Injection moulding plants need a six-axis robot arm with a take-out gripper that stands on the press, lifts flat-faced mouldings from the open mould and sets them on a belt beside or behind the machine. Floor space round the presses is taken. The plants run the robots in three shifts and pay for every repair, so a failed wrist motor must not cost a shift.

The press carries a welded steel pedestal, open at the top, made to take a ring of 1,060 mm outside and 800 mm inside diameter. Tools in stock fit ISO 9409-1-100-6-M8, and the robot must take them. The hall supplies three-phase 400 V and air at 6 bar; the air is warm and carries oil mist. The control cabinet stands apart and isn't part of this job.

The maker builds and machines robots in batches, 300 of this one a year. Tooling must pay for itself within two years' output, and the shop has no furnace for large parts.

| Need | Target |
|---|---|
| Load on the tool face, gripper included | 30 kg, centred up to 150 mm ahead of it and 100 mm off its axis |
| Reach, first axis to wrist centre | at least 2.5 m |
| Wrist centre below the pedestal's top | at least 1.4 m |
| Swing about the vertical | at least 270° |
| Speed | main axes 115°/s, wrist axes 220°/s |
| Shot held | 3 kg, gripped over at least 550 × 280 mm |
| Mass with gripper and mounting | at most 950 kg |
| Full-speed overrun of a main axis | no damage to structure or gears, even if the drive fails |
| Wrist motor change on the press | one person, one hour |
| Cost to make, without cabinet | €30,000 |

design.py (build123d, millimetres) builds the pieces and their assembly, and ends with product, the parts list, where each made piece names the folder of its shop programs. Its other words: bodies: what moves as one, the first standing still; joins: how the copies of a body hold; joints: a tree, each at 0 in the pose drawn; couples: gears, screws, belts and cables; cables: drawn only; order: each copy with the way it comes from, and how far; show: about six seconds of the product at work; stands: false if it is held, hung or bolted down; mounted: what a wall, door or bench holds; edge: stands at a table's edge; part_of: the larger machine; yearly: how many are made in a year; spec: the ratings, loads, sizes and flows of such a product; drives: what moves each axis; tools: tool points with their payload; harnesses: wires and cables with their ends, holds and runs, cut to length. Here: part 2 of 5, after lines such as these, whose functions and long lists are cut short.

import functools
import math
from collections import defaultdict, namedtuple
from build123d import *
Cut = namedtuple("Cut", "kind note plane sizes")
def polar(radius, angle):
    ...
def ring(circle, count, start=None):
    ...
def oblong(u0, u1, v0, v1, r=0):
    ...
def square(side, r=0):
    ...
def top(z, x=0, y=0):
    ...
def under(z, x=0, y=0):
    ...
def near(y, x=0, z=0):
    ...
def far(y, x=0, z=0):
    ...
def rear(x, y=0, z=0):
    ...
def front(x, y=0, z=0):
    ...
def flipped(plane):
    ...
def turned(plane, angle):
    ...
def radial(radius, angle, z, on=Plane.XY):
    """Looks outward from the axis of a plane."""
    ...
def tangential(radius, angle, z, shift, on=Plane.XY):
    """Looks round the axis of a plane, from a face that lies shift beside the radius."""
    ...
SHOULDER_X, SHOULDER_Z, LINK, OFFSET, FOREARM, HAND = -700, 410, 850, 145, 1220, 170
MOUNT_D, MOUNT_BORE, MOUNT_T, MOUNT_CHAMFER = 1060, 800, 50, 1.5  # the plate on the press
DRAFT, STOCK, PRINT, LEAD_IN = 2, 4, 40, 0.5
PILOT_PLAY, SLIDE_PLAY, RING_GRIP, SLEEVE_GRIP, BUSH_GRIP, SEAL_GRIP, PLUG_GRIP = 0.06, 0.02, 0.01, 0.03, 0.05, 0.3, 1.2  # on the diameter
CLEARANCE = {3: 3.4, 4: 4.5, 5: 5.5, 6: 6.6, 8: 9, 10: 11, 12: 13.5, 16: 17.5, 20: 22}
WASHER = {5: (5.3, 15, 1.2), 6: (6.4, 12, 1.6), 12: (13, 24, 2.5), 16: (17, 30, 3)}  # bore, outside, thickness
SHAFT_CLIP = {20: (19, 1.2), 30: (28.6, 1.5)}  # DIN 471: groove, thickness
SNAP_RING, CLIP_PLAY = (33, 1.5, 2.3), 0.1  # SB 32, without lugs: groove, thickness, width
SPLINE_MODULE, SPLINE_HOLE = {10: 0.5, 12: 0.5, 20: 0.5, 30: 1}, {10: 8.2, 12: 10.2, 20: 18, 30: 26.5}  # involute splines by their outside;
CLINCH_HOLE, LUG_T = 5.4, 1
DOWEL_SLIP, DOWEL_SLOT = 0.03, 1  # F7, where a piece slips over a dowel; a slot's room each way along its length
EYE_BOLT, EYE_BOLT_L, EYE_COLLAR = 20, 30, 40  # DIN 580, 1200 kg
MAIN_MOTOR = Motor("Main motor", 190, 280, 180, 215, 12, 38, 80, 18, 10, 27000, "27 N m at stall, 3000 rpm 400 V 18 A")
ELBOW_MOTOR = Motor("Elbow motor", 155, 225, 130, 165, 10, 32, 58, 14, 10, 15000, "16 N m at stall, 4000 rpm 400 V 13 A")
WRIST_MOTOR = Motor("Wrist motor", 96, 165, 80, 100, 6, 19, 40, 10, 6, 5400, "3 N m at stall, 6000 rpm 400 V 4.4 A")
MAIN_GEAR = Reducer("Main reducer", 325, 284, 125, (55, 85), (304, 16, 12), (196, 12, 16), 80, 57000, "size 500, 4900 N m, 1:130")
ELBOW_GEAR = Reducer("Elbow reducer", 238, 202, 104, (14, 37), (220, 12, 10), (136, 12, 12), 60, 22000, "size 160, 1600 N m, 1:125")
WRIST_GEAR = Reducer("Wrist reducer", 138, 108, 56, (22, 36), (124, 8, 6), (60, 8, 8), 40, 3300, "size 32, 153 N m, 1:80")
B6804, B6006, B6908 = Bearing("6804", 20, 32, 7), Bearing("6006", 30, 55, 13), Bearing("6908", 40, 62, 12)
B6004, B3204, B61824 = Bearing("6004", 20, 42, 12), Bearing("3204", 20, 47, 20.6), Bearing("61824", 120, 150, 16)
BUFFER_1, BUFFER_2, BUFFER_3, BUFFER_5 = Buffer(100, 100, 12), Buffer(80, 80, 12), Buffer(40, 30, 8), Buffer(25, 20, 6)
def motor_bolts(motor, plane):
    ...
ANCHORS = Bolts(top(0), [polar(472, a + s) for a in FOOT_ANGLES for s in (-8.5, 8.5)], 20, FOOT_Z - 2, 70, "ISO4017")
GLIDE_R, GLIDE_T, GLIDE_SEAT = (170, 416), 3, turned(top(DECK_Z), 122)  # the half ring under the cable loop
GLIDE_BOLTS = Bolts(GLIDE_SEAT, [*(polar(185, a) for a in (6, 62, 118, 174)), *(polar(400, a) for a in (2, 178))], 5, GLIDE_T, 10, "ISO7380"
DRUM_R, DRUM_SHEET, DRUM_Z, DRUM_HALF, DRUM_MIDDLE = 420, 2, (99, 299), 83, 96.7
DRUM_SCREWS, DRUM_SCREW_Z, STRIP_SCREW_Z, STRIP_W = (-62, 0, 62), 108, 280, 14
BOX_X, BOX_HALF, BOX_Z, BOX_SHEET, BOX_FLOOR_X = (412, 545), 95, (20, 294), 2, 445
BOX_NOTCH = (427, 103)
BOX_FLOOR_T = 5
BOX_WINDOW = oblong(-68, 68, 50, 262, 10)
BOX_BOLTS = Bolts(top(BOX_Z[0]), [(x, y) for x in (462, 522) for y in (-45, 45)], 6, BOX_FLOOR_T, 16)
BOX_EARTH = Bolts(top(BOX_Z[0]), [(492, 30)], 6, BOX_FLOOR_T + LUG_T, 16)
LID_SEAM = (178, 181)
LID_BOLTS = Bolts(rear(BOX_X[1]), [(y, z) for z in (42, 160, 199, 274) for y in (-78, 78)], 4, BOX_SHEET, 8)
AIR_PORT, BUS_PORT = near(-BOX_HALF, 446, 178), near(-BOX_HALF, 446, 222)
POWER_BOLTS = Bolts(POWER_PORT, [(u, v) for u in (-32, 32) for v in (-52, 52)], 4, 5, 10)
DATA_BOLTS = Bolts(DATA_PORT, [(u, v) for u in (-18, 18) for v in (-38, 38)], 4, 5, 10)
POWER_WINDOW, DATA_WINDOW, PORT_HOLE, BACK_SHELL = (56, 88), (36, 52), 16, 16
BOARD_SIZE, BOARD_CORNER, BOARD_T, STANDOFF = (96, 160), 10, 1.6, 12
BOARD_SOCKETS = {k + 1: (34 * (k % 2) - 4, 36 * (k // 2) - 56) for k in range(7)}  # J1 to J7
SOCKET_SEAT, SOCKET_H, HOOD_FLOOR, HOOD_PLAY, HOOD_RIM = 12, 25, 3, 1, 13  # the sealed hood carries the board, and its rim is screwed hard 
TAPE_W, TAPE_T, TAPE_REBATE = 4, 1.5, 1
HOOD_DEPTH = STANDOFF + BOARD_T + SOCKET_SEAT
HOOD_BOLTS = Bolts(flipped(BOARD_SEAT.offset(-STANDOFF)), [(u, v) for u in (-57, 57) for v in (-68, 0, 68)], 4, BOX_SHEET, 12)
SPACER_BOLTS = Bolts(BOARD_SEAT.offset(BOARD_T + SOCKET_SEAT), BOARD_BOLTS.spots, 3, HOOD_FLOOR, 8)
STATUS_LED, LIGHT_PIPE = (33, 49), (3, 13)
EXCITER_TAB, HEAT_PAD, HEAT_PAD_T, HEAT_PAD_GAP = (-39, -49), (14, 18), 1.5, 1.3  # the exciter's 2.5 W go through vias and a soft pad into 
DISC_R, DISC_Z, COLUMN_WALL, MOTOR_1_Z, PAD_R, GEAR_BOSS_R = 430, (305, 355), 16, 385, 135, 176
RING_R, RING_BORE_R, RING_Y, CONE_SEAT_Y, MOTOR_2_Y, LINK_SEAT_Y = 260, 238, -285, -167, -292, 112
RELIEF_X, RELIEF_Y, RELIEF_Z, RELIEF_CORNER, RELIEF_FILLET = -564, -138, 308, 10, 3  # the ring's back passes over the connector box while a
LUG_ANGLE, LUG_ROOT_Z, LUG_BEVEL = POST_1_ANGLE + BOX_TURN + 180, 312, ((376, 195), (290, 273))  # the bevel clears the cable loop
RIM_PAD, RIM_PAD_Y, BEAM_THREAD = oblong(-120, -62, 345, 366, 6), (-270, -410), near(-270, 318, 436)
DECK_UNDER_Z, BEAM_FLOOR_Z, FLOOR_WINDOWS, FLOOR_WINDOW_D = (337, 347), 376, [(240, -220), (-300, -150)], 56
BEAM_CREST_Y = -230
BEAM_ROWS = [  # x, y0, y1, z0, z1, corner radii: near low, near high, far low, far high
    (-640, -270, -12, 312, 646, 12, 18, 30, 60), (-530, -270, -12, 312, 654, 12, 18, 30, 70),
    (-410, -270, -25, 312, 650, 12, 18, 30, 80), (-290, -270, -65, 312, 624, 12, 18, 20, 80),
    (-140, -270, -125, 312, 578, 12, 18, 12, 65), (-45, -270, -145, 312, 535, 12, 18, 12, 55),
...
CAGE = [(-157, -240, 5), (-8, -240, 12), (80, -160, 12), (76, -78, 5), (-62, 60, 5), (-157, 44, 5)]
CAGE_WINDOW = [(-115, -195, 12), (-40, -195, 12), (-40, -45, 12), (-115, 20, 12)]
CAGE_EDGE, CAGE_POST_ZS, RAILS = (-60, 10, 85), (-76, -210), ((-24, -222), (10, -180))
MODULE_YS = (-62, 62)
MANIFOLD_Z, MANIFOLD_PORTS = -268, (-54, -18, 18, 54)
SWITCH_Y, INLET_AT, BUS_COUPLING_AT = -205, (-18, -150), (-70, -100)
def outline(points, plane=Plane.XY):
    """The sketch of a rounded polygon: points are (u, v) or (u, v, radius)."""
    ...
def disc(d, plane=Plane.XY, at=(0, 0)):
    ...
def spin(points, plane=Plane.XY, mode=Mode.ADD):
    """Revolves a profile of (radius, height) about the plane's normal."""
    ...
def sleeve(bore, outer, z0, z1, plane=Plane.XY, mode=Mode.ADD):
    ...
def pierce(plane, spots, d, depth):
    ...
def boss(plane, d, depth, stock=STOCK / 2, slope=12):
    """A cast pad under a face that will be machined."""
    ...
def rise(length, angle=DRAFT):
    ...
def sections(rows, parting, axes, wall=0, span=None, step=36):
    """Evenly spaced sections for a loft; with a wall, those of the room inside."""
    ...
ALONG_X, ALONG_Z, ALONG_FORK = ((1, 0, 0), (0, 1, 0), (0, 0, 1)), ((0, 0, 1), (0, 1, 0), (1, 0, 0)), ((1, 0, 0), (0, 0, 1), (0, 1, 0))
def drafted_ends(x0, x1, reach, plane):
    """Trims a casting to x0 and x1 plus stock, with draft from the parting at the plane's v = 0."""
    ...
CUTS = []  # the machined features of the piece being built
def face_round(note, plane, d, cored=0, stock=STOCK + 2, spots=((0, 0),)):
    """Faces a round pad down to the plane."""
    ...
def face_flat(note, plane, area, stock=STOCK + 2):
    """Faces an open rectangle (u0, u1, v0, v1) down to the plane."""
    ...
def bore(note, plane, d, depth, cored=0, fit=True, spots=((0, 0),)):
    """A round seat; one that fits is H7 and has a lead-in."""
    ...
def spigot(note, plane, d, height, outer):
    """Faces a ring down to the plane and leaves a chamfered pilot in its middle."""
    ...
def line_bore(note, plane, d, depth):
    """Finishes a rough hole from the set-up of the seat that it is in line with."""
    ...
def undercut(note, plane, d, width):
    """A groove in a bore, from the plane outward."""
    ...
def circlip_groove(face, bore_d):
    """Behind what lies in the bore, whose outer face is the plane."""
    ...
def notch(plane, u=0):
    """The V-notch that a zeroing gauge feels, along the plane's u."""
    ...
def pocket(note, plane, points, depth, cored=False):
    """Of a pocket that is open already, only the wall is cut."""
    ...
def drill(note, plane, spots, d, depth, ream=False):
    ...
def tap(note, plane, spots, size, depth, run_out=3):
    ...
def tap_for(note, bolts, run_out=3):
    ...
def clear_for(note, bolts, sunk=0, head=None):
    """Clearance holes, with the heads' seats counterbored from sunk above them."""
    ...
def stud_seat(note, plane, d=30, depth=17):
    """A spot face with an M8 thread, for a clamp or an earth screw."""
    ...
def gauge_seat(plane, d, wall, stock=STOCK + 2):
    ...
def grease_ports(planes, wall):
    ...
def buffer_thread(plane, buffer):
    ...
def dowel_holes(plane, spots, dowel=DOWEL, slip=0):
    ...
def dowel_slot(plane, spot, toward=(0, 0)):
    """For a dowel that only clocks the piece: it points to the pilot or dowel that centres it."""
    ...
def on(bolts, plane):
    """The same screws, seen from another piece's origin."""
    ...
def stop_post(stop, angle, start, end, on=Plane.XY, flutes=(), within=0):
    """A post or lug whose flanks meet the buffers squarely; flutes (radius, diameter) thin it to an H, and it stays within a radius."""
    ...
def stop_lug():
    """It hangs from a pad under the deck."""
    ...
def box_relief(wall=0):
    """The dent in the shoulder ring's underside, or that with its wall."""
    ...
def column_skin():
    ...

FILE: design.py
@functools.cache
def column_cores():
    """The main core (under the deck, in the beam and round reducer 1) and the ring's core."""
    seat_1, seat_2, inner = CASE_1.plane.origin.Z - STOCK, CASE_2.plane.origin.Y + STOCK, DISC_R - COLUMN_WALL
    gear_r, motor_r, roof, foot = MAIN_GEAR.spigot / 2 - STOCK, MAIN_MOTOR.spigot / 2 - STOCK, MOTOR_1_Z - 26, LUG_BEVEL[0][1] - 15
    with BuildPart() as beam:  # a closed box, with the deck for its floor
        loft(sections(BEAM_ROWS, BEAM_CREST_Y, ALONG_X, COLUMN_WALL, (-535, 290), 48))
        sleeve(0, 2 * RING_R + 8, RING_Y, 0, AXIS_2, Mode.SUBTRACT)
        spin([(0, DISC_Z[0]), (DISC_R + 30, DISC_Z[0]), (DISC_R - 4, DISC_Z[1] + 2, 20), (GEAR_BOSS_R, BEAM_FLOOR_Z + 3), (0, BEAM_FLOOR_Z + 8)], mode=Mode.SUBTRACT)
    with BuildPart() as main:
        spin([(0, foot - 14), (DISC_R - 6, foot), (DISC_R - 6, DISC_Z[0] - 2), (inner, DISC_Z[0] - 2), (inner, DECK_UNDER_Z[0], 12), (GEAR_BOSS_R - 4, DECK_UNDER_Z[1], 28),
              (GEAR_BOSS_R - 4, seat_1), (gear_r, seat_1), (gear_r, roof, 10), (motor_r, roof), (motor_r, MOTOR_1_Z + PRINT), (0, MOTOR_1_Z + PRINT + 8)])
        sleeve(0, 30, -30, STOCK / 2, CLAMP_UNDER_DECK, Mode.SUBTRACT)
        add(stop_lug(), mode=Mode.SUBTRACT)
        extrude([disc(FLOOR_WINDOW_D, top(DISC_Z[0] + 15), at) for at in FLOOR_WINDOWS], 70)
        add(beam.part)
        extrude(outline(DECK_SLOT, turned(top(DISC_Z[0] + 10), DECK_SLOT_ANGLE)), 70)
        extrude(disc(2 * BEAM_WINDOW[2], far(-160, *BEAM_WINDOW[:2])), 150)
        extrude(disc(2 * RING_WINDOW[2], front(-410, *RING_WINDOW[:2])), 75)
    with BuildPart() as bowl:
        pad, hole = CONE_R - 4, CONE_PILOT / 2 - STOCK
        spin([(0, RING_Y - PRINT), (RING_BORE_R - 2, RING_Y - PRINT), (RING_BORE_R + 1, RING_Y - 1), (RING_BORE_R - 2, CONE_SEAT_Y + 4, 3), (pad + 1, CONE_SEAT_Y + 4),
              (pad, CONE_SEAT_Y - STOCK), (hole, CONE_SEAT_Y - STOCK), (hole, CONE_SEAT_Y + 29, 4), (RING_BORE_R + 6, CONE_SEAT_Y + 31, 12), (RING_BORE_R + 8, -20, 14),
              (gear_r, -20, 4), (gear_r, seat_2 + 1), (gear_r - 2, seat_2 + PRINT), (0, seat_2 + PRINT)], AXIS_2)
        sleeve(0, EYE_COLLAR, -EYE_BOLT_L - 20, 0, EYE_ON_RING, Mode.SUBTRACT)
        add(box_relief(COLUMN_WALL), mode=Mode.SUBTRACT)
        fillet(bowl.edges(Select.NEW), RELIEF_FILLET)
    return main.part, bowl.part


def make_rotating_column():
    with BuildPart() as part:
        add(column_skin())
        for core in column_cores():
            add(core, mode=Mode.SUBTRACT)
        for bolts, depth in ((CASE_1, 42), (CASE_2, 48)):
            face_round("reducer face", bolts.plane, 2 * GEAR_BOSS_R + 8, cored=MAIN_GEAR.spigot - 12)
            bore("reducer seat", bolts.plane, MAIN_GEAR.spigot + PILOT_PLAY, depth, cored=MAIN_GEAR.spigot - 12)
            tap_for("reducer screws", bolts)
        face_round("motor face", MOTOR_1.plane, 2 * PAD_R + 8, cored=MAIN_MOTOR.spigot - 12)
        bore("motor seat", MOTOR_1.plane, MAIN_MOTOR.spigot + PILOT_PLAY, 8, cored=MAIN_MOTOR.spigot - 12)
        tap_for("motor screws", MOTOR_1)
        face_round("cone face", CONE_SEAT, 2 * CONE_R, cored=CONE_PILOT - 12)
        bore("cone seat", CONE_SEAT, CONE_PILOT, 8, cored=CONE_PILOT - 12)
        tap_for("cone screws", CONE_BOLTS)
        stud_seat("harness clamp", CLAMP_ON_DECK, 36)
        stud_seat("harness clamp", CLAMP_UNDER_DECK, 36)
        face_round("post tops", AXIS_2.offset(POST_2_Y), 1.7 * BUFFER_2.d, stock=3, spots=[polar(STOP_2.radius, angle) for angle in POST_2_ANGLES])
        notch(turned(AXIS_2.offset(POST_2_Y), POST_2_ANGLES[0]), GAUGE_2_R)
        for buffer in BUFFERS_2:
            buffer_thread(buffer, BUFFER_2)
        pocket("gate", under(DISC_Z[0] - 2), oblong(DISC_R - 2, DISC_R + 26, -60, 60, 12), DISC_Z[1] - DISC_Z[0] + 4)
        gauge_seat(GAUGE_1, 30, 36)
        drill("drain holes", top(MOTOR_1_Z), DRAINS, CLEARANCE[6], 50)
        drill("drain holes", AXIS_2, RING_DRAINS, CLEARANCE[6], 22)
        drill("push-out holes", CASE_2.plane.offset(STOCK), PUSH_OUT_HOLES, CLEARANCE[6], 53)
        tap("accessory thread", BEAM_THREAD, [(0, 0)], 8, 15)
        for place, eye in zip(("ring", "deck", "beam"), LIFTING_EYES):
            face_round(f"{place} eye seat", eye, EYE_COLLAR + 6, stock=8)
            tap("eye bolt", eye, [(0, 0)], EYE_BOLT, EYE_BOLT_L + 4)
    return part.part


@functools.cache
def cone_core():
    high, mouth, hole = MOTOR_2.plane.origin.Z, CONE_PILOT / 2 - 8, MAIN_MOTOR.spigot / 2 - STOCK
    with BuildPart() as part:
        spin([(0, -PRINT), (mouth - 3, -PRINT), (mouth, -PILOT_H - STOCK / 2), (CONE_FOOT_R - CONE_WALL - 2, CONE_FLANGE, 10), (CONE_TOP_R - 2, high - 22, 8), (hole, high - 22),
              (hole - 2, high + PRINT), (0, high + PRINT)])
    return part.part


@functools.cache
def cone_skin():
    low, high = -PILOT_H - STOCK / 2, MOTOR_2.plane.origin.Z - CONE_PAD_H
    with BuildPart() as part:
        spin([(0, low), (CONE_R + 1, low), (CONE_R, CONE_FLANGE + 2, 3), (CONE_FOOT_R, CONE_FLANGE + 2, 6), (CONE_TOP_R + 4, high, 6), (0, high)])
        extrude(outline(CONE_PAD, top(high)), CONE_PAD_H + STOCK, taper=DRAFT)
        for angle, width, height in CONE_LUGS:
            extrude(outline(oblong(CONE_FOOT_R - 14, CONE_R - 4, -width / 2, width / 2, 11), turned(top(CONE_FLANGE), angle)), height - CONE_FLANGE, taper=DRAFT)
    return part.part


def make_motor_cone():
    with BuildPart() as part:
        add(cone_skin())
        add(cone_core(), mode=Mode.SUBTRACT)
        face_round("pilot top", under(-PILOT_H), 2 * CONE_R + 20, cored=CONE_PILOT - 24, stock=STOCK)
        spigot("flange face", under(0), CONE_PILOT - CONE_PLAY, PILOT_H, 2 * CONE_R + 20)
        face_round("motor face", MOTOR_2.plane, 2 * CONE_TOP_R + 12, cored=MAIN_MOTOR.spigot - 12)
        bore("motor seat", MOTOR_2.plane, MAIN_MOTOR.spigot + PILOT_PLAY, 8, cored=MAIN_MOTOR.spigot - 12)
        tap_for("motor screws", MOTOR_2)
        clear_for("flange screws", on(CONE_BOLTS, top(0)), sunk=3)
    return part.part


@functools.cache
def link_skin():
    with BuildPart() as tail:
        extrude(outline([(x, -z, r) for x, z, r in LINK_TAIL], far(LINK_FACE_Y - 10)), LINK_TAIL_T + 10, taper=DRAFT)
        fillet(tail.faces().sort_by(Axis.Y)[-1].edges(), 14)
    with BuildPart() as part:
        loft(sections(LINK_ROWS, LINK_FACE_Y - 10, ALONG_Z, step=48))
        for z, radius, face, _ in LINK_HUBS:
            spin([(0, LINK_FACE_Y - 20), (radius + 1, LINK_FACE_Y - 20), (radius - rise(face - LINK_FACE_Y), face, 10), (0, face)], turned(far(0, 0, z), 90))
        add(tail.part)
        split(bisect_by=far(LINK_FACE_Y), keep=Keep.TOP)
        for z, gear in ((0, MAIN_GEAR), (LINK, ELBOW_GEAR)):
            extrude(disc(gear.spigot - 30, near(LINK_FACE_Y, 0, z)), LINK_FACE_Y - LINK_SEAT_Y + PILOT_H + STOCK / 2, taper=10)
        extrude(outline(oblong(-56, 56, -32, 54, 10), near(LINK_FACE_Y, 0, LINK - STOP_3_R)), LINK_FACE_Y - LINK_SEAT_Y + STOCK / 2, taper=10)
        for at in LINK_BOSSES:
            extrude(disc(LINK_BOSS_D, near(LINK_FACE_Y), at), 4, taper=20)
        add(stop_post(STOP_2, FINGER_ANGLE, LINK_FACE_Y, STOP_2.height - BUFFER_2.d / 2, far(0)))
        ear = GAUGE_2.origin.Y - LINK_FACE_Y
        extrude(outline(oblong(-60, 18, -18, 18, 16), GAUGE_2.offset(-ear)), ear + STOCK / 2, taper=DRAFT)
        for plane in (*CLAMPS_ON_LINK, LINK_EARTH.plane):
            boss(plane, 26, 14)
    return part.part


@functools.cache
def link_core():
    """Both bowls and the room between them."""
    with BuildPart() as part:
        rows = [(z, LINK_FACE_Y, y1, x0, x1, *radii) for z, _, y1, x0, x1, *radii in LINK_ROWS]
        loft(sections(rows, LINK_FACE_Y + 30, ALONG_Z, LINK_WALL, LINK_HOLLOW, 48))
        for z, radius, face, _ in LINK_HUBS:
            sleeve(0, 2 * radius, LINK_FACE_Y, face, far(0, 0, z), Mode.SUBTRACT)
        floor = LINK_SEAT_Y + LINK_FLOOR + STOCK / 2
        extrude(outline(oblong(-70, 70, floor + 14, floor + 70, 24), top(100)), LINK - 180)
        pads = ((turned(far(LINK_FACE_Y), FINGER_ANGLE), oblong(STOP_2.radius - 85, STOP_2.radius + 85, -85, 120, 30)), (far(LINK_FACE_Y, 0, LINK - STOP_3_R), oblong(-60, 60, -40, 40, 20)))
        for plane, pad in pads:  # they back the stop finger and the stop block
            extrude(outline(pad, plane), LINK_FLOOR + 6, taper=20, mode=Mode.SUBTRACT)
        for z, _, face, radius in LINK_HUBS:
            spin([(0, floor), (radius, floor, 12), (radius + 4, face + 1), (radius + 2, face + PRINT), (0, face + PRINT)], turned(far(0, 0, z), 0))
    return part.part


def make_link_arm():
    with BuildPart() as part:
        add(link_skin())
        add(link_core(), mode=Mode.SUBTRACT)
        for bolts, gear in ((OUTPUT_2, MAIN_GEAR), (OUTPUT_3, ELBOW_GEAR)):
            seat = flipped(bolts.plane)
            face_round("pilot top", seat.offset(PILOT_H), gear.spigot - 20, stock=STOCK)
            spigot("reducer seat", seat, gear.pilot - PILOT_PLAY, PILOT_H, gear.spigot - 20)
            clear_for("reducer screws", bolts, sunk=3, head=WASHER[bolts.size][1])
        pocket("stop seat", STOP_BOLTS.plane.offset(3), oblong(-66, 66, -STOP_3_R - 42, -STOP_3_R + 64, 12), 3)
        tap_for("stop screws", STOP_BOLTS)
        dowel_holes(STOP_BOLTS.plane, STOP_DOWELS, STOP_DOWEL)
        notch(turned(STOP_BOLTS.plane, GAUGE_3_ANGLE), GAUGE_3_R)
        gauge_seat(GAUGE_2, 26, GAUGE_2.origin.Y - LINK_FACE_Y)
        drill("vents", near(LINK_SEAT_Y - 10), LINK_VENTS, CLEARANCE[6], LINK_FLOOR + 15)
        pocket("gate", near(LINK_FACE_Y), oblong(-55, 55, -212, 2 - LINK_HUBS[0][1], 12), 24)
        tap("accessory threads", near(LINK_FACE_Y - 4), LINK_BOSSES, 8, 10)
        bore("plug hole", near(LINK_FACE_Y, 0, LINK_PLUG_Z), PLUG_D, LINK_WALL + 2, fit=False)
        for plane in CLAMPS_ON_LINK:
            stud_seat("harness clamp", plane, depth=32)
        stud_seat("earth screw", LINK_EARTH.plane, depth=32)
    return part.part


@functools.cache
def arm_skin():
    with BuildPart() as hump:
        extrude(outline(HUMP, near(0)), -HUMP_Y, taper=DRAFT)
        fillet(hump.faces().sort_by(Axis.Y)[0].edges(), 7)
    with BuildPart() as part:
        loft(sections(ARM_ROWS, 0, ALONG_X, step=30))
        add(hump.part.moved(Pos(0, 0.5, 0)))
        face = CASE_3.plane.origin.Y + STOCK
        spin([(0, -1), (ELBOW_R + 1, -1), (ELBOW_R - 2, face, 6), (0, face)], turned(far(0), -90))
        extrude(outline(square(ELBOW_MOTOR.side + 26, 26), near(-92)), -92 - MOTOR_3_Y + STOCK / 2, taper=15)
        lug = [(*polar(r, ARM_LUG_ANGLE + s * ARM_LUG_HALF), 8) for r, s in ((STOP_3_R - 22, -1), (STOP_3_R + 28, -1), (STOP_3_R + 28, 1), (STOP_3_R - 22, 1))]
        extrude(outline(lug, far(40)), 62, taper=DRAFT)  # stop lug
        extrude(outline(oblong(-40, 40, -22, 22, 14), BRACKET_BOLTS.plane.offset(-40)), 40 + STOCK / 2, taper=5)
        for at in SHELF_BOLTS.spots:
            boss(top(SHELF_Z, *at), 26, 14, slope=25)
        extrude(outline([(-54, -22), (54, -22), (52, 5, 3), (-52, 5, 3)], near(0, COUPLER_BOLTS.plane.origin.X, COUPLER_BOLTS.plane.origin.Z)), 130, taper=1.2)
        boss(CLAMP_ON_SIDE, 26, 8)
        for parting, side, y in zip((near(0), far(0)), (1, -1), BELLY_PAD_Y):
            extrude(outline([(x, side * z, r) for x, z, r in BELLY_PAD], parting), abs(y), taper=DRAFT)
        extrude(disc(26, far(0, GAUGE_3.origin.X, GAUGE_3.origin.Z)), LINK_SEAT_Y - STOP_3_T - 4, taper=DRAFT)
        extrude(disc(LEAD_ENTRY_D + 20, LEAD_ENTRY.offset(-66)), 66 + STOCK / 2, taper=DRAFT)
        drafted_ends(NOSE_X, ARM_BACK_X, -HUMP_Y, Plane.XY)
    return part.part


@functools.cache
def arm_core():
    """The shaft tunnel, the belt room and the reducer's room."""
    with BuildPart() as part:
        loft(sections(ARM_ROWS, 0, ALONG_X, ARM_WALL + 2, (NOSE_X + ARM_RIM + 4, BULKHEAD_X[0]), 30))
        loft(sections(ARM_ROWS, 0, ALONG_X, ARM_WALL + 2, (BULKHEAD_X[1] + 3, ARM_BACK_X - ARM_RIM - 4)))
        extrude(outline(BELT_ROOM, rear(BULKHEAD_X[1] + 2)), ARM_BACK_X + PRINT - BULKHEAD_X[1])
        extrude(outline([(72, 222, 6), (BULKHEAD_X[0] - 2, 200, 6), (BULKHEAD_X[0] - 2, 246, 6), (92, 244, 6)], near(-20)), 128)
        sleeve(0, B6006.outer - 12, BULKHEAD_X[0] - 5, BULKHEAD_X[1] + 8, rear(0, 0, OFFSET))
        sleeve(0, ROOT_PILOT - 2 * STOCK, NOSE_X - PRINT, NOSE_X + ARM_RIM + 10, rear(0, 0, OFFSET))
        sleeve(0, 2 * COLLAR_R + 20, NOSE_X - PRINT, NOSE_X - 3, rear(0, 0, OFFSET))
        sleeve(0, 2 * ELBOW_MOTOR.circle - 130, MOTOR_3_Y, MOTOR_3_Y + 26, far(0), Mode.SUBTRACT)
        motor_r, gear_r, face = ELBOW_MOTOR.spigot / 2 - STOCK, ELBOW_GEAR.spigot / 2 - STOCK, CASE_3.plane.origin.Y + STOCK
        spin([(0, MOTOR_3_Y - PRINT), (motor_r - 2, MOTOR_3_Y - PRINT), (motor_r, MOTOR_3_Y - 3), (motor_r, 2), (gear_r, 2), (gear_r, face + 1), (gear_r - 2, face + PRINT), (0, face + PRINT)], far(0))
        hole = LEAD_HOLE_D / 2 - STOCK
        spin([(0, -130), (hole - 1, -130), (hole + 2, -50), (0, -50)], far(0, *LEAD_HOLE))
        spin([(0, -76), (LEAD_ENTRY_D / 2 - 2, -76), (LEAD_ENTRY_D / 2 - STOCK, PRINT), (0, PRINT)], LEAD_ENTRY)
        drafted_ends(NOSE_X - PRINT + 8, ARM_BACK_X + PRINT - 8, -HUMP_Y, Plane.XY)
    return part.part


def make_arm_housing():
    with BuildPart() as part:
        add(arm_skin())
        add(arm_core(), mode=Mode.SUBTRACT)
        face_round("reducer face", CASE_3.plane, 2 * ELBOW_R + 4, cored=ELBOW_GEAR.spigot - 12)
        bore("reducer seat", CASE_3.plane, ELBOW_GEAR.spigot + PILOT_PLAY, 70, cored=ELBOW_GEAR.spigot - 12)
        tap_for("reducer screws", CASE_3)
        face_round("bracket pad", BRACKET_BOLTS.plane, 96)
        tap_for("bracket screws", BRACKET_BOLTS)
        face_round("grommet seat", LEAD_ENTRY, LEAD_ENTRY_D + 18, cored=LEAD_ENTRY_D - 10, stock=12)
        bore("grommet hole", LEAD_ENTRY, LEAD_ENTRY_D, 16, cored=LEAD_ENTRY_D - 10, fit=False)
        face_round("motor face", MOTOR_3.plane, 240, cored=ELBOW_MOTOR.spigot - 12)
        bore("motor seat", MOTOR_3.plane, ELBOW_MOTOR.spigot + PILOT_PLAY, 8, cored=ELBOW_MOTOR.spigot - 12)
        tap_for("motor screws", MOTOR_3)
        stud_seat("harness clamp", CLAMP_ON_SIDE, depth=20)
        bore("grommet hole", LEAD_PORT, LEAD_HOLE_D, ARM_WALL + 4, cored=LEAD_HOLE_D - 10, fit=False)
        face_round("plug seat", BELT_PLUG, PLUG_D + 22, stock=3)
        bore("belt inspection hole", BELT_PLUG, PLUG_D, 34, fit=False)
        face_flat("back face", PLATE_BOLTS.plane, (HUMP_Y - 5, 60, -70, 285))
        tap_for("plate screws", PLATE_BOLTS)
        dowel_holes(PLATE_BOLTS.plane, PLATE_DOWELS)
        face_round("bulkhead", rear(BULKHEAD_X[1], 0, OFFSET), B6006.outer + 9, stock=3)
        bore("bearing seat", rear(BULKHEAD_X[1], 0, OFFSET), B6006.outer - RING_GRIP, BULKHEAD_X[1] - REAR_BEARING_X, cored=B6006.outer - 14)
        circlip_groove(rear(REAR_BEARING_X + B6006.width, 0, OFFSET), B6006.outer)
        nose = front(NOSE_X, 0, OFFSET)
        face_round("nose face", nose, 2 * COLLAR_R + 12, cored=ROOT_PILOT - 12)
        bore("extension seat", nose, ROOT_PILOT, PILOT_H + 2, cored=ROOT_PILOT - 12)
        tap_for("extension screws", on(ROOT_BOLTS, nose))
        face_round("shelf pads", SHELF_BOLTS.plane, 36, spots=SHELF_BOLTS.spots)
        tap("shelf screws", SHELF_BOLTS.plane, SHELF_BOLTS.spots, SHELF_BOLTS.size, 25)
        face_flat("connector pad", COUPLER_BOLTS.plane, (-58, 58, -30, 110), stock=8)
        tap_for("connector screws", COUPLER_BOLTS)
        gauge_seat(GAUGE_3, 30, 20, stock=GAUGE_3.origin.Y + 2)
    return part.part


AXIS_4 = rear(0)


@functools.cache
def extension_skin():
    with BuildPart() as part:
        collar = ROOT_X - COLLAR_T
        spin([(0, JOINT_X - 15), (TUBE_R, JOINT_X - 15), (TUBE_R - 2, JOINT_X + 100, 900), (TUBE_R + 1, collar - 3, 2), (COLLAR_R, collar - 1), (COLLAR_R, ROOT_X + 15), (0, ROOT_X + 15)], AXIS_4)
        drafted_ends(JOINT_X - PILOT_H, ROOT_X + PILOT_H, COLLAR_R, Plane.XZ)
    return part.part


@functools.cache
def extension_core():
    with BuildPart() as part:
        small, large, step = B6006.outer / 2 - 3, TUBE_R - TUBE_WALL, JOINT_X + JOINT_WALL + 2
        spin([(0, JOINT_X - PRINT - 4), (small, JOINT_X - PRINT), (small, step), (large, step, 3), (large, ROOT_X + PRINT), (0, ROOT_X + PRINT + 6)], AXIS_4)
    return part.part


def make_arm_extension():
    with BuildPart() as part:
        add(extension_skin())
        add(extension_core(), mode=Mode.SUBTRACT)
        hole = B6006.outer - 8
        for plane, pilot, outer, cored in ((rear(ROOT_X), ROOT_PILOT, COLLAR_R, ROOT_PILOT - 20), (front(JOINT_X), JOINT_PILOT, TUBE_R, hole)):
            face_round("pilot top", plane.offset(PILOT_H), 2 * outer + 4, cored=cored, stock=STOCK + 1)
            spigot("joint face", plane, pilot - PILOT_PLAY, PILOT_H, 2 * outer + 4)
        spigot("seam", front(JOINT_X + SEAM_W), 2 * (TUBE_R - SEAM_W), SEAM_W, 2 * TUBE_R + 4)
        spigot("collar", front(ROOT_X - COLLAR_T), 2 * TUBE_R + 6, 4, 2 * COLLAR_R + 4)
        drill("collar screws", rear(ROOT_X), ROOT_BOLTS.spots, CLEARANCE[ROOT_BOLTS.size], COLLAR_T + 1)
        face_round("screw seat", rear(JOINT_X + JOINT_WALL), 122, cored=hole, stock=3)
        bore("steady bearing seat", rear(JOINT_X + JOINT_WALL), B6006.outer - RING_GRIP, B6006.width + 0.1, cored=hole)
        drill("wrist screws", front(JOINT_X), JOINT_BOLTS.spots, CLEARANCE[JOINT_BOLTS.size], JOINT_BOLTS.grip + 1)
    return part.part


@functools.cache
def wrist_skin():
    with BuildPart() as part:
        spin([(0, SEAM_X - 10), (WRIST_R - 1, SEAM_X - 10), (WRIST_R - 1, SEAM_X + 52), (WRIST_R + 1, SEAM_X + 55), (WRIST_R + 1, SEAM_X + 98), (WRIST_R - 1, SEAM_X + 101),
              (WRIST_R - 3, SEAM_X + 180, 300), (TUBE_R, JOINT_X - 10, 40), (TUBE_R, JOINT_X + 10), (0, JOINT_X + 10)], AXIS_4)
        drafted_ends(SEAM_X, JOINT_X, WRIST_R, Plane.XZ)
    return part.part

@functools.cache
def wrist_core():
    with BuildPart() as part:
        mouth, wall, neck, shaft = WRIST_GEAR.outer / 2 + 3.5, OUTPUT_4.plane.origin.X, JOINT_PILOT / 2 - 3, WRIST_GEAR.pilot / 2 - 2.5
        back = wall + OUTPUT_4.grip + 2
        spin([(0, SEAM_X - PRINT - 6), (mouth, SEAM_X - PRINT), (mouth, wall + 2, 3), (48, wall + 2), (46, wall - 3), (shaft, wall - 3), (shaft, back), (WRIST_R - 16, back, 6),
              (TUBE_R - TUBE_WALL, JOINT_X - 20, 6), (neck, JOINT_X - 20), (neck, JOINT_X + PRINT), (0, JOINT_X + PRINT + 4)], AXIS_4)
    return part.part


def make_wrist_housing():
    with BuildPart() as part:
        add(wrist_skin())
        add(wrist_core(), mode=Mode.SUBTRACT)
        face_round("joint face", JOINT_BOLTS.plane, 2 * TUBE_R + 4, cored=JOINT_PILOT - 10, stock=STOCK + 1)
        bore("extension seat", JOINT_BOLTS.plane, JOINT_PILOT, 21, cored=JOINT_PILOT - 10)
        face_round("front rim", front(SEAM_X), 2 * WRIST_R + 4, cored=WRIST_GEAR.outer, stock=STOCK + 1)
        bore("main bearing seat", front(SEAM_X), B61824.outer - RING_GRIP, HUB_X - SEAM_X + B61824.width + END_FLOAT, cored=WRIST_GEAR.outer + 5)
        face_round("reducer face", flipped(OUTPUT_4.plane), 100, cored=WRIST_GEAR.pilot - 6, stock=STOCK)
        bore("bush seat", flipped(OUTPUT_4.plane), WRIST_GEAR.pilot, BUSH_L + 1, cored=WRIST_GEAR.pilot - 5)
        tap_for("extension screws", JOINT_BOLTS)
        face_round("screw seat", OUTPUT_4.plane.offset(OUTPUT_4.grip), 76, cored=WRIST_GEAR.pilot - 6, stock=3)
        drill("reducer screws", flipped(OUTPUT_4.plane), OUTPUT_4.spots, CLEARANCE[OUTPUT_4.size], OUTPUT_4.grip + 1)
        gauge_seat(GAUGE_4, 34, 14)
        grease_ports([WRIST_PLUG], 14)
    return part.part


def gauge_ear(y0, y1):
    """The fork has one for the zeroing gauge of axis 5, and the tilting housing one for its notch."""
    with BuildPart() as part:
        extrude(outline(oblong(-69, -38, -y1, -y0, 3), under(0)), 69, taper=1.2)
        sleeve(0, 2 * GAUGE_5_R + 18, y0, y1, far(0), Mode.INTERSECT)
    return part.part


def fork_lugs():
    """A rib round the crotch, whose slanted faces carry the buffers of axis 5."""
    with BuildPart() as part:
        extrude(outline(STOP_5_LUG), STOP_5_Z, taper=DRAFT)
        split(bisect_by=BUFFERS_5[0], keep=Keep.BOTTOM)
        mirror(about=Plane.XY)
    return part.part


@functools.cache
def fork_skin():
    with BuildPart() as crotch:
        gap = [(-120, CHEEK_IN_Y[0] + 4), (36, CHEEK_IN_Y[0] + 4), (39, CHEEK_IN_Y[0] - 0.5), (82, CHEEK_IN_Y[0] - 0.5, 20), (CROTCH_X - 2, -48, 24), (CROTCH_X - 2, CHEEK_IN_Y[1], 16), (-120, CHEEK_IN_Y[1])]
        wider = [(x + math.copysign(rise(100), x - 50), y + math.copysign(rise(100), y), *r) for x, y, *r in gap]
        loft([outline(wider, top(-100)), outline(gap), outline(wider, top(100))], ruled=True)
    with BuildPart() as part:
        for rows in (FORK_ROWS, COVER_RIM_ROWS):
            loft(sections(rows, 0, ALONG_FORK, step=16))
        spin([(0, CHEEK_Y[0] - 5.5), (55, CHEEK_Y[0] - 2), (57, CHEEK_Y[0] + 2), (CHEEK_R, CHEEK_Y[0] + 5, 7), (CHEEK_R, CHEEK_Y[1] + 2), (0, CHEEK_Y[1] + 5.5)], turned(far(0), 180))
        add(crotch.part, mode=Mode.SUBTRACT)
        add(fork_lugs())
        add(gauge_ear(CHEEK_IN_Y[1] + 1.5, GAUGE_5.origin.Y + 3.5))
        drafted_ends(-CHEEK_R - 10, FORK_BACK_X, WRIST_R, Plane.XZ)
        pilot = HUB_X + PILOT_H
        spin([(0, FORK_BACK_X - 5), (HUB_D / 2 + 2, FORK_BACK_X - 5), (HUB_D / 2 + 2, HUB_X + 2), (HUB_PILOT / 2 + 3, HUB_X + 4), (HUB_PILOT / 2 + 2, pilot + 2), (0, pilot + 4)], AXIS_4)
    return part.part


@functools.cache
def fork_core():
    """The gear room and the belt well."""
    with BuildPart() as part:
        extrude(outline(GEAR_ROOM, far(GEAR_ROOM_Y[0])), GEAR_ROOM_Y[1] - GEAR_ROOM_Y[0])
        fillet(part.faces().sort_by(Axis.Y)[0].edges(), 16)
        extrude(outline(BELT_WELL, far(BELT_FLOOR_Y + 2)), CHEEK_Y[1] + PRINT - BELT_FLOOR_Y)
        for x in (CROSS_5_X, CROSS_6_X):
            sleeve(0, B3204.outer - 10, 0, BELT_FLOOR_Y + 5, far(0, x))
        hole, way_in = CAP_BORE / 2 - 3, B3204.outer / 2 - 5
        spin([(0, CAP_Y - PRINT - 3), (hole, CAP_Y - PRINT), (hole, -20), (0, -20)], far(0, CROSS_5_X))
        spin([(0, CROSS_5_X), (way_in, CROSS_5_X), (way_in, HUB_X + PRINT), (0, HUB_X + PRINT + 2)], AXIS_4)
        drafted_ends(CAP_Y - 2 * PRINT, CHEEK_Y[1] + PRINT - 6, 60, Plane.YZ)
    return part.part


def pinion_seat(apex, face, room, shoulder=PINION_SHOULDER, cored=B3204.outer - 12):
    """The seat of a bevel gear's bearing, circlip and seal; the sizes are measured from the apex."""
    bore("pinion way", apex.offset(face), B3204.outer - 3, face - room, cored=cored, fit=False)
    bore("pinion bearing seat", apex.offset(face), B3204.outer - RING_GRIP, face - shoulder, cored=B3204.outer - 3)
    circlip_groove(apex.offset(shoulder + B3204.width), B3204.outer)


def make_wrist_fork():
    with BuildPart() as part:
        add(fork_skin())
        add(fork_core(), mode=Mode.SUBTRACT)
        face_round("cheek face", near(CHEEK_Y[0]), 114, stock=7)
        bore("bush hole", near(CHEEK_Y[0]), WRIST_GEAR.pilot - 0.5, BUSH_L + 5, fit=False)
        clear_for("reducer 5 screws", OUTPUT_5, sunk=BUSH_L - OUTPUT_5.grip)
        mouth = near(CAP_Y, CROSS_5_X)
        face_round("cap face", mouth, CAP_D + 10, stock=8)
        bore("cap recess", mouth, CAP_D, CAP_SUNK, cored=CAP_BORE - 8, fit=False)
        bore("cap seat", mouth.offset(-CAP_SUNK), CAP_BORE, 27, cored=CAP_BORE - 8)
        circlip_groove(mouth.offset(CAP_T - CAP_SUNK), CAP_D)
        face_flat("cover face", COVER_BOLTS.plane, (-CHEEK_R - 4, FORK_BACK_X, -WRIST_R, WRIST_R), stock=9)
        tap_for("cover screws", COVER_BOLTS)
        face_round("trunnion face", TRUNNION_BOLTS.plane, TRUNNION_D + 4, stock=3)
        bore("trunnion seat", TRUNNION_BOLTS.plane, TRUNNION_PILOT, 11)
        line_bore("bush seat", far(CHEEK_IN_Y[0] + 5), WRIST_GEAR.pilot, BUSH_L + 6)
        tap("trunnion screws", TRUNNION_BOLTS.plane, TRUNNION_BOLTS.spots, TRUNNION_BOLTS.size, 12)
        face_round("bearing faces", far(BELT_FLOOR_Y), B3204.outer + 5, stock=3, spots=[(CROSS_5_X, 0), (CROSS_6_X, 0)])
        pinion_seat(far(0, CROSS_5_X), BELT_FLOOR_Y, GEAR_ROOM_Y[1] - 1)
        pinion_seat(far(0, CROSS_6_X), BELT_FLOOR_Y, GEAR_ROOM_Y[1] - 1)
        for roller in ROLLERS.values():
            face_round("roller seat", roller.plane, 20, stock=3)
            tap_for("roller screw", roller)
        gauge_seat(GAUGE_5, 21, 14, stock=CHEEK_Y[1] - GAUGE_5.origin.Y)
        face_round("pilot top", NECK_BOLTS.plane.offset(PILOT_H), 2 * WRIST_R + 10, cored=B3204.outer - 12, stock=7)
        spigot("neck face", NECK_BOLTS.plane, HUB_PILOT - PILOT_PLAY, PILOT_H, 2 * WRIST_R + 10)
        spigot("back rim", rear(FORK_BACK_X), HUB_D, HUB_X - FORK_BACK_X, 2 * WRIST_R + 10)
        pinion_seat(rear(CROSS_5_X), HUB_X + PILOT_H - CROSS_5_X, 36)
        tap_for("neck screws", NECK_BOLTS)
        dowel_holes(NECK_BOLTS.plane, [NECK_DOWEL])
        face_round("end cap face", front(CROTCH_X), B3204.outer + 8, stock=3)
        pinion_seat(front(CROSS_6_X), CROSS_6_X - CROTCH_X, BEVEL_HEEL - 3, BEVEL_6_SHOULDER, cored=0)
        for buffer in BUFFERS_5:
            buffer_thread(buffer, BUFFER_5)
        pocket("reducer 5 face", front(-CHEEK_R - 1), oblong(CHEEK_IN_Y[0], CHEEK_IN_Y[0] + 26, -90, 90, 12), CHEEK_R + 42, cored=True)
        grease_ports(FORK_PLUGS, 16)
    return part.part


@functools.cache
def tilter_skin():
    side, nose = CASE_5.plane.origin.Y, -CASE_6.plane.origin.X
    with BuildPart() as part:
        spin([(0, side - 8), (TILTER_R, side - 8), (TILTER_R, side + 22, 6), (TILTER_WAIST_R + 5, side + 32, 10), (TILTER_WAIST_R + 5, TILTER_FAR_Y - 4, 12),
              (42, TILTER_FAR_Y + 2), (0, TILTER_FAR_Y + 5)], far(0))
        drafted_ends(side, nose, TILTER_R, Plane.YZ)
        spin([(0, 0), (TILTER_WAIST_R - 8, 0), (TILTER_WAIST_R - 3, nose - 36, 30), (TILTER_R, nose - 14, 10), (TILTER_R, nose + 8), (0, nose + 8)], turned(front(0), 90))
        pad = oblong(-nose - 8, GAUGE_ARM[1][0], 40, GAUGE_ARM_BOLTS.plane.origin.Y + STOCK / 2, 3)
        for parting, side in ((top(0), 1), (under(0), -1)):
            extrude(outline([(x, side * y, r) for x, y, r in pad], parting), 12, taper=DRAFT)
        for parting in (top, under):
            extrude(outline(square(STOP_5_PAD_SIDE, 5), parting(0, *STOP_5_PAD[:2])), STOP_5_PAD[2], taper=DRAFT)
        add(gauge_ear(TILTER_FAR_Y - 14, TILTER_FAR_Y + 3.5))
        drafted_ends(-nose, nose, TILTER_R, Plane.XZ)
    return part.part


@functools.cache
def tilter_core():
    side, nose, recess = CASE_5.plane.origin.Y, -CASE_6.plane.origin.X, WRIST_GEAR.spigot / 2 - 3
    with BuildPart() as part:
        spin([(0, side - PRINT - 4), (recess, side - PRINT), (recess, side + 18), (38, side + 18), (38, TRUNNION_NOSE_Y - 1, 6), (25, TRUNNION_NOSE_Y - 1), (25, TILTER_FAR_Y + PRINT), (0, TILTER_FAR_Y + PRINT + 2)], far(0))
        spin([(0, 0), (18, 0), (18, BELT_FLOOR_Y + 2), (38, BELT_FLOOR_Y + 2, 6), (42, nose - 18), (recess, nose - 18), (recess, nose + PRINT), (0, nose + PRINT + 4)], turned(front(0), 90))
    return part.part


def make_tilting_housing():
    with BuildPart() as part:
        add(tilter_skin())
        add(tilter_core(), mode=Mode.SUBTRACT)
        for bolts in (CASE_5, CASE_6):
            face_round("reducer face", bolts.plane, 2 * TILTER_R + 12, cored=WRIST_GEAR.spigot - 10)
            bore("reducer seat", bolts.plane, WRIST_GEAR.spigot, 21, cored=72)
            tap_for("reducer screws", bolts)
        undercut("O-ring groove", CASE_5.plane.offset(CASE_5_GROOVE[1]), CASE_5_GROOVE[0], CASE_5_GROOVE[2] - CASE_5_GROOVE[1])
        face_round("bearing face", front(-BELT_FLOOR_Y), B3204.outer + 5, stock=3)
        pinion_seat(front(0), BELT_FLOOR_Y, 28, cored=34)
        face_round("trunnion side", far(TILTER_FAR_Y), 2 * GAUGE_5_R + 20, cored=48)
        notch(turned(far(TILTER_FAR_Y), -GAUGE_5_ANGLE), GAUGE_5_R)
        bore("pinion way", far(TILTER_FAR_Y), B6908.outer - 5, TILTER_FAR_Y - TRUNNION_NOSE_Y + 2, cored=48, fit=False)
        bore("trunnion bearing seat", far(TILTER_FAR_Y), B6908.outer - RING_GRIP, B6908.width + END_FLOAT + TRUNNION_SEAL.width, cored=B6908.outer - 5)
        face_round("gauge arm seat", GAUGE_ARM_BOLTS.plane, 44, stock=3, spots=[(-104, 0)])
        tap_for("gauge arm screws", GAUGE_ARM_BOLTS)
        grease_ports([*TILTER_PLUGS, NOSE_PLUG], 22)
    return part.part


# ======== Sheet metal

def angle_section(plane, u, v, t):
    """A right-angled bend of inner radius t: its outer corner lies at the origin, its legs reach u and v."""
    su, sv = math.copysign(t, u), math.copysign(t, v)
    return outline([(0, 0, 2 * t), (u, 0), (u, sv), (su, sv, t), (su, v), (0, v)], plane)


def make_drum_half():
    with BuildPart() as part:
        wall = outline(oblong(DRUM_R, DRUM_R + DRUM_SHEET, *DRUM_Z), Plane(Rot(0, 0, -DRUM_HALF) * Plane.XZ.location))
        revolve(wall, Axis.Z, 2 * DRUM_HALF)
        for angle in DRUM_SCREWS:
            pierce(radial(DRUM_R + 5, angle, DRUM_SCREW_Z), [(0, 0)], CLEARANCE[6], 10)
        for angle in DRUM_SCREWS[::2]:
            drill("clinch nut", radial(DRUM_R + DRUM_SHEET, angle, STRIP_SCREW_Z), [(0, 0)], CLINCH_HOLE, 2 * DRUM_SHEET)
    return part.part


def flat_blank(points, thickness, cut_holes=(), windows=()):
    """A laser-cut plate on z = 0; cut_holes are (spots, diameter)."""
    CUTS.append(Cut("laser", "blank", Plane.XY, dict(points=points, thickness=thickness, holes=cut_holes, windows=windows)))
    extrude(outline(points), thickness)
    for spots, d in cut_holes:
        pierce(top(thickness), spots, d, thickness)
    for window in windows:
        extrude(outline(window), thickness, mode=Mode.SUBTRACT)


def make_mounting_plate():
    with BuildPart() as part:
        sleeve(MOUNT_BORE, MOUNT_D, -MOUNT_T, 0)
        chamfer(part.edges().filter_by(GeomType.CIRCLE), MOUNT_CHAMFER)
        CUTS.extend(Cut("rims", "chamfer both rims", face, dict(outer=MOUNT_D, inner=MOUNT_BORE, size=MOUNT_CHAMFER)) for face in (top(0), under(-MOUNT_T)))
        tap_for("anchors", ANCHORS, run_out=7)  # drilled through, so that it drains
    return part.part


def make_glide_plate():
    inner, outer = ([(r, 0, 0), (r, r + 1, r - 1), (-r, r + 1, r - 1), (-r, 0, 0)] for r in GLIDE_R)
    with BuildPart() as part:
        flat_blank(outer + inner[::-1], GLIDE_T, [(GLIDE_BOLTS.spots, CLEARANCE[6])])
    return part.part


def make_drum_strip():
    with BuildPart() as part:
        span = STRIP_SCREW_Z - DRUM_SCREW_Z
        flat_blank(oblong(-8, span + 8, -STRIP_W / 2, STRIP_W / 2, 2), DRUM_SHEET, [([(0, 0), (span, 0)], CLEARANCE[5])])
    return part.part


def make_connector_box():
    t, (x0, x1), (z0, z1), half = BOX_SHEET, BOX_X, BOX_Z, BOX_HALF
    with BuildPart() as part:
        channel = [(x0, -half), (x1, -half, 2 * t), (x1, half, 2 * t), (x0, half), (x0, half - t), (x1 - t, half - t, t), (x1 - t, t - half, t), (x0, t - half)]
        extrude(outline(channel, top(z0)), z1 - z0)
        extrude(outline(oblong(x0 - 1, BOX_NOTCH[0], 0, BOX_NOTCH[1]), near(0)), half, both=True, mode=Mode.SUBTRACT)
        extrude(outline(BOX_WINDOW, rear(x1)), -t, mode=Mode.SUBTRACT)
        for bolts, (w, h) in ((POWER_BOLTS, POWER_WINDOW), (DATA_BOLTS, DATA_WINDOW)):
            extrude(outline(oblong(-w / 2, w / 2, -h / 2, h / 2, 3), bolts.plane), -t, mode=Mode.SUBTRACT)
        for port in (AIR_PORT, BUS_PORT):
            pierce(port, [(0, 0)], PORT_HOLE + 0.5, t)
        pierce(HOOD_BOLTS.plane.offset(HOOD_BOLTS.grip), HOOD_BOLTS.spots, CLEARANCE[HOOD_BOLTS.size], t)
        for bolts in (POWER_BOLTS, DATA_BOLTS, LID_BOLTS):
            drill("clinch nuts", bolts.plane, bolts.spots, CLINCH_HOLE, 2 * t)
    return part.part


def make_box_floor():
    inner = BOX_HALF - BOX_SHEET
    with BuildPart() as part:
        flat_blank(oblong(BOX_FLOOR_X, BOX_X[1] - BOX_SHEET, -inner, inner, 2 * BOX_SHEET), BOX_FLOOR_T, [(BOX_BOLTS.spots + BOX_EARTH.spots, CLEARANCE[BOX_BOLTS.size])])
    return part.part


LID_TOP, LID_X = BOX_Z[1] + 2 * BOX_SHEET, DRUM_R + 4


def make_box_lid():
    with BuildPart() as part:
        extrude(angle_section(near(0, BOX_X[1] + BOX_SHEET, LID_TOP), LID_X - BOX_X[1] - BOX_SHEET, LID_SEAM[1] - LID_TOP, BOX_SHEET), BOX_HALF, both=True)
        pierce(LID_BOLTS.plane.offset(BOX_SHEET), LID_BOLTS.spots[4:], CLEARANCE[4] + 0.5, BOX_SHEET)
    return part.part


def make_box_cover():
    with BuildPart() as part:
        flat_blank(oblong(-BOX_HALF, BOX_HALF, BOX_Z[0] + 6, LID_SEAM[0], 3), BOX_SHEET, [(LID_BOLTS.spots[:4], CLEARANCE[4] + 0.5)])
    return part.part


BRACKET_FOOT = 50


def make_conduit_bracket():
    (x0, y0, _), (x1, _, _) = BRACKET_LEG[:2]
    with BuildPart() as part:
        extrude(outline(BRACKET_LEG, top(BRACKET_Z)), BRACKET_SHEET)
        extrude(angle_section(rear(x0, y0 - 2 * BRACKET_SHEET, BRACKET_Z), 3 * BRACKET_SHEET, BRACKET_FOOT, BRACKET_SHEET), x1 - x0)
        for x, d in BRACKET_HOLES:
            pierce(top(BRACKET_Z + BRACKET_SHEET), [(x, BRACKET_Y)], d, BRACKET_SHEET)
        pierce(BRACKET_BOLTS.plane.offset(BRACKET_SHEET), BRACKET_BOLTS.spots, CLEARANCE[8], BRACKET_SHEET)
    return part.part


def make_valve_shelf():
    with BuildPart() as part:
        flat_blank(SHELF, SHELF_T, [(SHELF_BOLTS.spots, CLEARANCE[8])])
        tap("valve screws", top(SHELF_T), VALVE_BOLTS.spots, 5, SHELF_T + 2)
        tap("clamps", top(SHELF_T), [(p.origin.X, p.origin.Y) for p in (CLAMP_ON_SHELF, CLAMP_ON_TOP)], 8, SHELF_T + 3)
    return part.part


def flat_ring(outer, thickness, *cut_holes):
    with BuildPart() as part:
        CUTS.append(Cut("laser", "blank", Plane.XY, dict(points=outer, thickness=thickness, holes=cut_holes)))
        extrude(disc(outer), thickness)
        for spots, d in cut_holes:
            pierce(top(thickness), spots, d, thickness)
    return part.part


def make_bearing_keeper():
    return flat_ring(121, KEEPER_T, ([(0, 0)], B6006.outer - 5), (JOINT_BOLTS.spots, CLEARANCE[JOINT_BOLTS.size]))


def make_nut_plate():
    with BuildPart() as part:
        flat_blank(square(NUT_PLATE, 12), NUT_PLATE_T, [([(0, 0)], PULLEY_WAY)])
        tap("motor screws", top(NUT_PLATE_T), ring(WRIST_MOTOR.circle, 4), WRIST_MOTOR.bolt, NUT_PLATE_T + 2)
        tap("jack screw", rear(NUT_PLATE / 2, 0, NUT_PLATE_T / 2), [(0, 0)], JACK_SCREWS[4].size, (NUT_PLATE - PULLEY_WAY) / 2 + 2)
    return part.part


def make_gauge_arm():
    with BuildPart() as part:
        flat_blank(GAUGE_ARM, GAUGE_ARM_T)
        clear_for("screws", on(GAUGE_ARM_BOLTS, top(0)))
        tap("gauge cartridge", top(GAUGE_ARM_T), [(GAUGE_6_X, 0)], 8, GAUGE_ARM_T + 3)
    return part.part


CAGE_SPOTS = [((v - ADAPTER_T / 2) * math.sqrt(0.5), (-v - ADAPTER_T / 2) * math.sqrt(0.5)) for v in CAGE_EDGE] + list(RAILS)
CAGE_POST_SPOTS = [(POST_X, z) for z in CAGE_POST_ZS]


def make_side_plate():
    with BuildPart() as part:
        flat_blank(CAGE, CAGE_T, windows=[CAGE_WINDOW])
        drill("frame screws", top(CAGE_T), CAGE_SPOTS + CAGE_POST_SPOTS, CLEARANCE[6], CAGE_T + 1)
        tap("air inlet", top(CAGE_T), [INLET_AT], 8, CAGE_T + 3)
    return part.part


# ======== Milled plates

def plate(points, thickness, edge=0, over=0):
    """A plate milled all round, from z = 0 to thickness, with a rounded top edge and stock over it for a pilot."""
    CUTS.append(Cut("plate", "outline", top(thickness + over), dict(points=points, depth=thickness + over, edge=edge)))
    block = extrude(outline(points), thickness + over, mode=Mode.PRIVATE).solid()
    add(block.fillet(edge, block.faces().sort_by(Axis.Z)[-1].edges()) if edge else block)


def make_motor_plate():
    back, r = top(MOTOR_PLATE_T), WRIST_MOTOR.spigot / 2 + 0.05
    with BuildPart() as part:
        plate(MOTOR_PLATE, MOTOR_PLATE_T)
        bore("motor 6 seat", back, WRIST_MOTOR.spigot, MOTOR_PLATE_T + 0.5, spots=[WRIST_MOTORS[6]])
        tap_for("motor 6 screws", motor_bolts(WRIST_MOTOR, top(MOTOR_PLATE_T, *WRIST_MOTORS[6])))
        for k, angle in BELT_ANGLES.items():
            seat = top(MOTOR_PLATE_T, *WRIST_MOTORS[k])
            bore("pulley way", seat, PULLEY_WAY + 4, MOTOR_PLATE_T + 0.5, fit=False)
            pocket("motor slide", turned(seat, angle), oblong(-r - BELT_SLIDE, r + BELT_SLIDE, -r, r, r), 4)
            drill("motor screws", seat, ring(WRIST_MOTOR.circle, 4), WRIST_MOTOR.bolt + 2 * BELT_SLIDE, MOTOR_PLATE_T - NUT_PLATE_T + 1)
            pocket("nut plate room", flipped(seat.offset(-MOTOR_PLATE_T)), square(NUT_PLATE + 2 * BELT_SLIDE + 1, 12), NUT_PLATE_T)
            drill("jack screw", JACK_SCREWS[k].plane, [(0, 0)], CLEARANCE[6], JACK_SCREWS[k].length - 10)
        clear_for("plate screws", on(PLATE_BOLTS, top(0)))
        clocking, centring = ((u, -v) for u, v in PLATE_DOWELS)
        dowel_holes(under(0), [centring])
        dowel_slot(under(0), clocking, centring)
    return part.part


def board_outline(over=0):
    u, v = BOARD_SIZE[0] / 2 + over, BOARD_SIZE[1] / 2 + over
    return oblong(-u, u, -v, v, BOARD_CORNER + over)


def make_resolver_hood():
    """Its open side is up."""
    rim, room, boss_h = top(HOOD_FLOOR + HOOD_DEPTH), board_outline(HOOD_PLAY), SOCKET_SEAT - HEAT_PAD_GAP
    (wall, _, r), tip = room[0], EXCITER_TAB[0] + HEAT_PAD[0] / 2 + 1
    low, high = (side * (HEAT_PAD[1] / 2 + 0.5) - EXCITER_TAB[1] for side in (-1, 1))
    with BuildPart() as part:
        plate(board_outline(HOOD_PLAY + HOOD_RIM), HOOD_FLOOR + HOOD_DEPTH)
        pocket("board room", rim, room, HOOD_DEPTH - boss_h)
        pocket("floor round the heat boss", top(HOOD_FLOOR + boss_h), room + [(wall, high, r), (tip, high, 2), (tip, low, 2), (wall, low, r)], boss_h)
        pocket("tape rebate", rim, board_outline(HOOD_PLAY + TAPE_W), TAPE_REBATE, cored=True)
        clear_for("spacer screws", on(SPACER_BOLTS, top(0)))
        drill("sockets", top(HOOD_FLOOR), [(u, -v) for u, v in BOARD_SOCKETS.values()], PORT_HOLE + 0.5, HOOD_FLOOR + 0.5)
        drill("light pipe", top(HOOD_FLOOR), [(STATUS_LED[0], -STATUS_LED[1])], LIGHT_PIPE[0], HOOD_FLOOR + 1.5, ream=True)
        tap_for("hood screws", on(HOOD_BOLTS, rim))
    return part.part


def make_belt_cover():
    with BuildPart() as part:
        plate(COVER, COVER_T, edge=3)
        clear_for("cover screws", on(COVER_BOLTS, top(0)), sunk=COVER_T - COVER_BOLTS.grip)
        pocket("belt room", under(0), BELT_WELL, COVER_T - COVER_SKIN)
    return part.part


# Axis 3 is braked at its software limits; its buffers take what is left of an overrun, and are renewed after a hard one
BUFFERS_3 = [tangential(STOP_3_R, -90 + s * STOP_3_ANGLE, STOP_3_T / 2 + 3, s * 1e-9) for s in (1, -1)]


def make_stop_block():
    inner, outer = STOP_3_R - STOP_3_DEEP / 2, STOP_3_R + STOP_3_DEEP / 2
    with BuildPart() as part:
        plate([(*polar(inner, -90 + STOP_3_ANGLE), 3), (*polar(inner, -90 - STOP_3_ANGLE), 3), (*polar(outer, -90 - STOP_3_ANGLE), 3),
               (0, -outer - 4, 150), (*polar(outer, -90 + STOP_3_ANGLE), 3)], STOP_3_T, edge=2)
        clear_for("stop screws", on(STOP_BOLTS, top(0)), sunk=STOP_3_T - STOP_BOLTS.grip)
        for plane in BUFFERS_3:
            buffer_thread(plane, BUFFER_3)
        dowel_holes(under(0), [(u, -v) for u, v in STOP_DOWELS], STOP_DOWEL, DOWEL_SLIP)
    return part.part


def make_adapter_plate():
    """The tool face of the flange lies at z = ADAPTER_T: ISO 9409-1-100-6-M8."""
    with BuildPart() as part:
        plate([(u, -v, r) for u, v, r in ADAPTER], ADAPTER_T, over=4)
        spigot("flange face", top(ADAPTER_T), FLANGE_BORE - PILOT_PLAY, 4, 300)
        clear_for("flange screws", TOOL_BOLTS)
        drill("dowel", top(ADAPTER_T), [FLANGE_DOWEL], 8.1, ADAPTER_T + 1)
        tap("bus coupling", top(ADAPTER_T), [BUS_COUPLING_AT], 8, ADAPTER_T + 3, run_out=2)
        for plane, side in ((rear(CAGE_HALF, 0, ADAPTER_T / 2), -1), (front(-CAGE_HALF, 0, ADAPTER_T / 2), -1)):
            tap("side plate screws", plane, [(side * v, 0) for v in CAGE_EDGE], 6, 15)
    return part.part


def make_cup_holder():
    with BuildPart() as part:
        plate(HOLDER, HOLDER_T)
        drill("frame screw", top(HOLDER_T), [(0, 0)], CLEARANCE[5], HOLDER_T + 0.5)
        tap("cup stem", top(HOLDER_T), [(0, -CUP_DROP)], 10, HOLDER_T + 3)
    return part.part


# ======== Gripper profiles

def profile_points():
    """A 25 mm slotted aluminium profile."""
    (mouth, lip, width, depth), half = SLOT, PROFILE / 2
    side = [(half, -half + 1), (half, -mouth / 2), (half - lip, -mouth / 2), (half - lip, -width / 2), (half - depth + 1.5, -width / 2), (half - depth, -mouth / 2 - 0.5)]
    side += [(u, -v) for u, v in reversed(side)]
    return [(u * c - v * s, u * s + v * c) for c, s in ((1, 0), (0, 1), (-1, 0), (0, -1)) for u, v in side]


def profile(length):
    CUTS.append(Cut("saw", "profile", Plane.XY, dict(length=length)))
    extrude(outline(profile_points()), length / 2, both=True)


CORE = PROFILE / 2 - SLOT[3]


def make_frame_bar():
    with BuildPart() as part:
        profile(BAR_L)
        tap("posts and holders", rear(CORE), [(0, y) for y in (*POST_YS, *CUP_YS, SWITCH_Y)], 5, 2 * CORE + 2)
    return part.part


def make_frame_post():
    with BuildPart() as part:
        profile(POST_L)
        drill("bars", rear(CORE), [(0, z - BAR_ZS[1]) for z in BAR_ZS], CLEARANCE[5], 2 * CORE + 1)
        tap("valves", rear(CORE), [(0, MANIFOLD_Z - BAR_ZS[1])], 5, 2 * CORE + 2)
        tap("side plate", near(-CORE), [(0, z - BAR_ZS[1]) for z in CAGE_POST_ZS], 5, 2 * CORE + 2)
    return part.part


def make_frame_rail():
    with BuildPart() as part:
        profile(2 * CAGE_HALF)
        for end in (top(CAGE_HALF), under(-CAGE_HALF)):
            tap("side plate", end, [(0, 0)], 6, 15)
        tap("module", rear(CORE), [(0, y) for y in MODULE_YS], 5, 2 * CORE + 2)
    return part.part

# ======== Turned pieces of the wrist drive

def turn(outside, inside=()):
    """A piece turned from bar; both profiles are (diameter, z) and rise in z."""
    CUTS.append(Cut("turn", "blank", Plane.XY, dict(outside=outside, inside=inside)))
    inside = inside or [(0, outside[0][1]), (0, outside[-1][1])]
    spin([(d / 2, z) for d, z in (*outside, *reversed(inside))])


def steps(start, *lengths, inside=False):
    """A stepped profile from (diameter, z where it ends), with both ends chamfered."""
    points, edge = [], 2 * LEAD_IN if inside else -2 * LEAD_IN
    for d, end in lengths:
        points += [(d, points[-1][1] if points else start), (d, end)]
    (d0, z0), (d1, z1) = points[0], points[-1]
    return [(d0 + edge, z0), (d0, z0 + LEAD_IN), *points[1:-1], (d1, z1 - LEAD_IN), (d1 + edge, z1)]


def groove(note, d, z0, z1):
    CUTS.append(Cut("groove", note, Plane.XY, dict(d=d, span=(z0, z1))))
    sleeve(d, d + 20, z0, z1, mode=Mode.SUBTRACT)


def clip_groove(z, shaft_d=B3204.bore, side=1):
    """Beside what ends at z."""
    d, thickness = SHAFT_CLIP[shaft_d]
    groove("circlip groove", d, *sorted((z, z + side * (thickness + CLIP_PLAY))))


def spline_teeth(d):
    return round(d / SPLINE_MODULE[d]) - 2
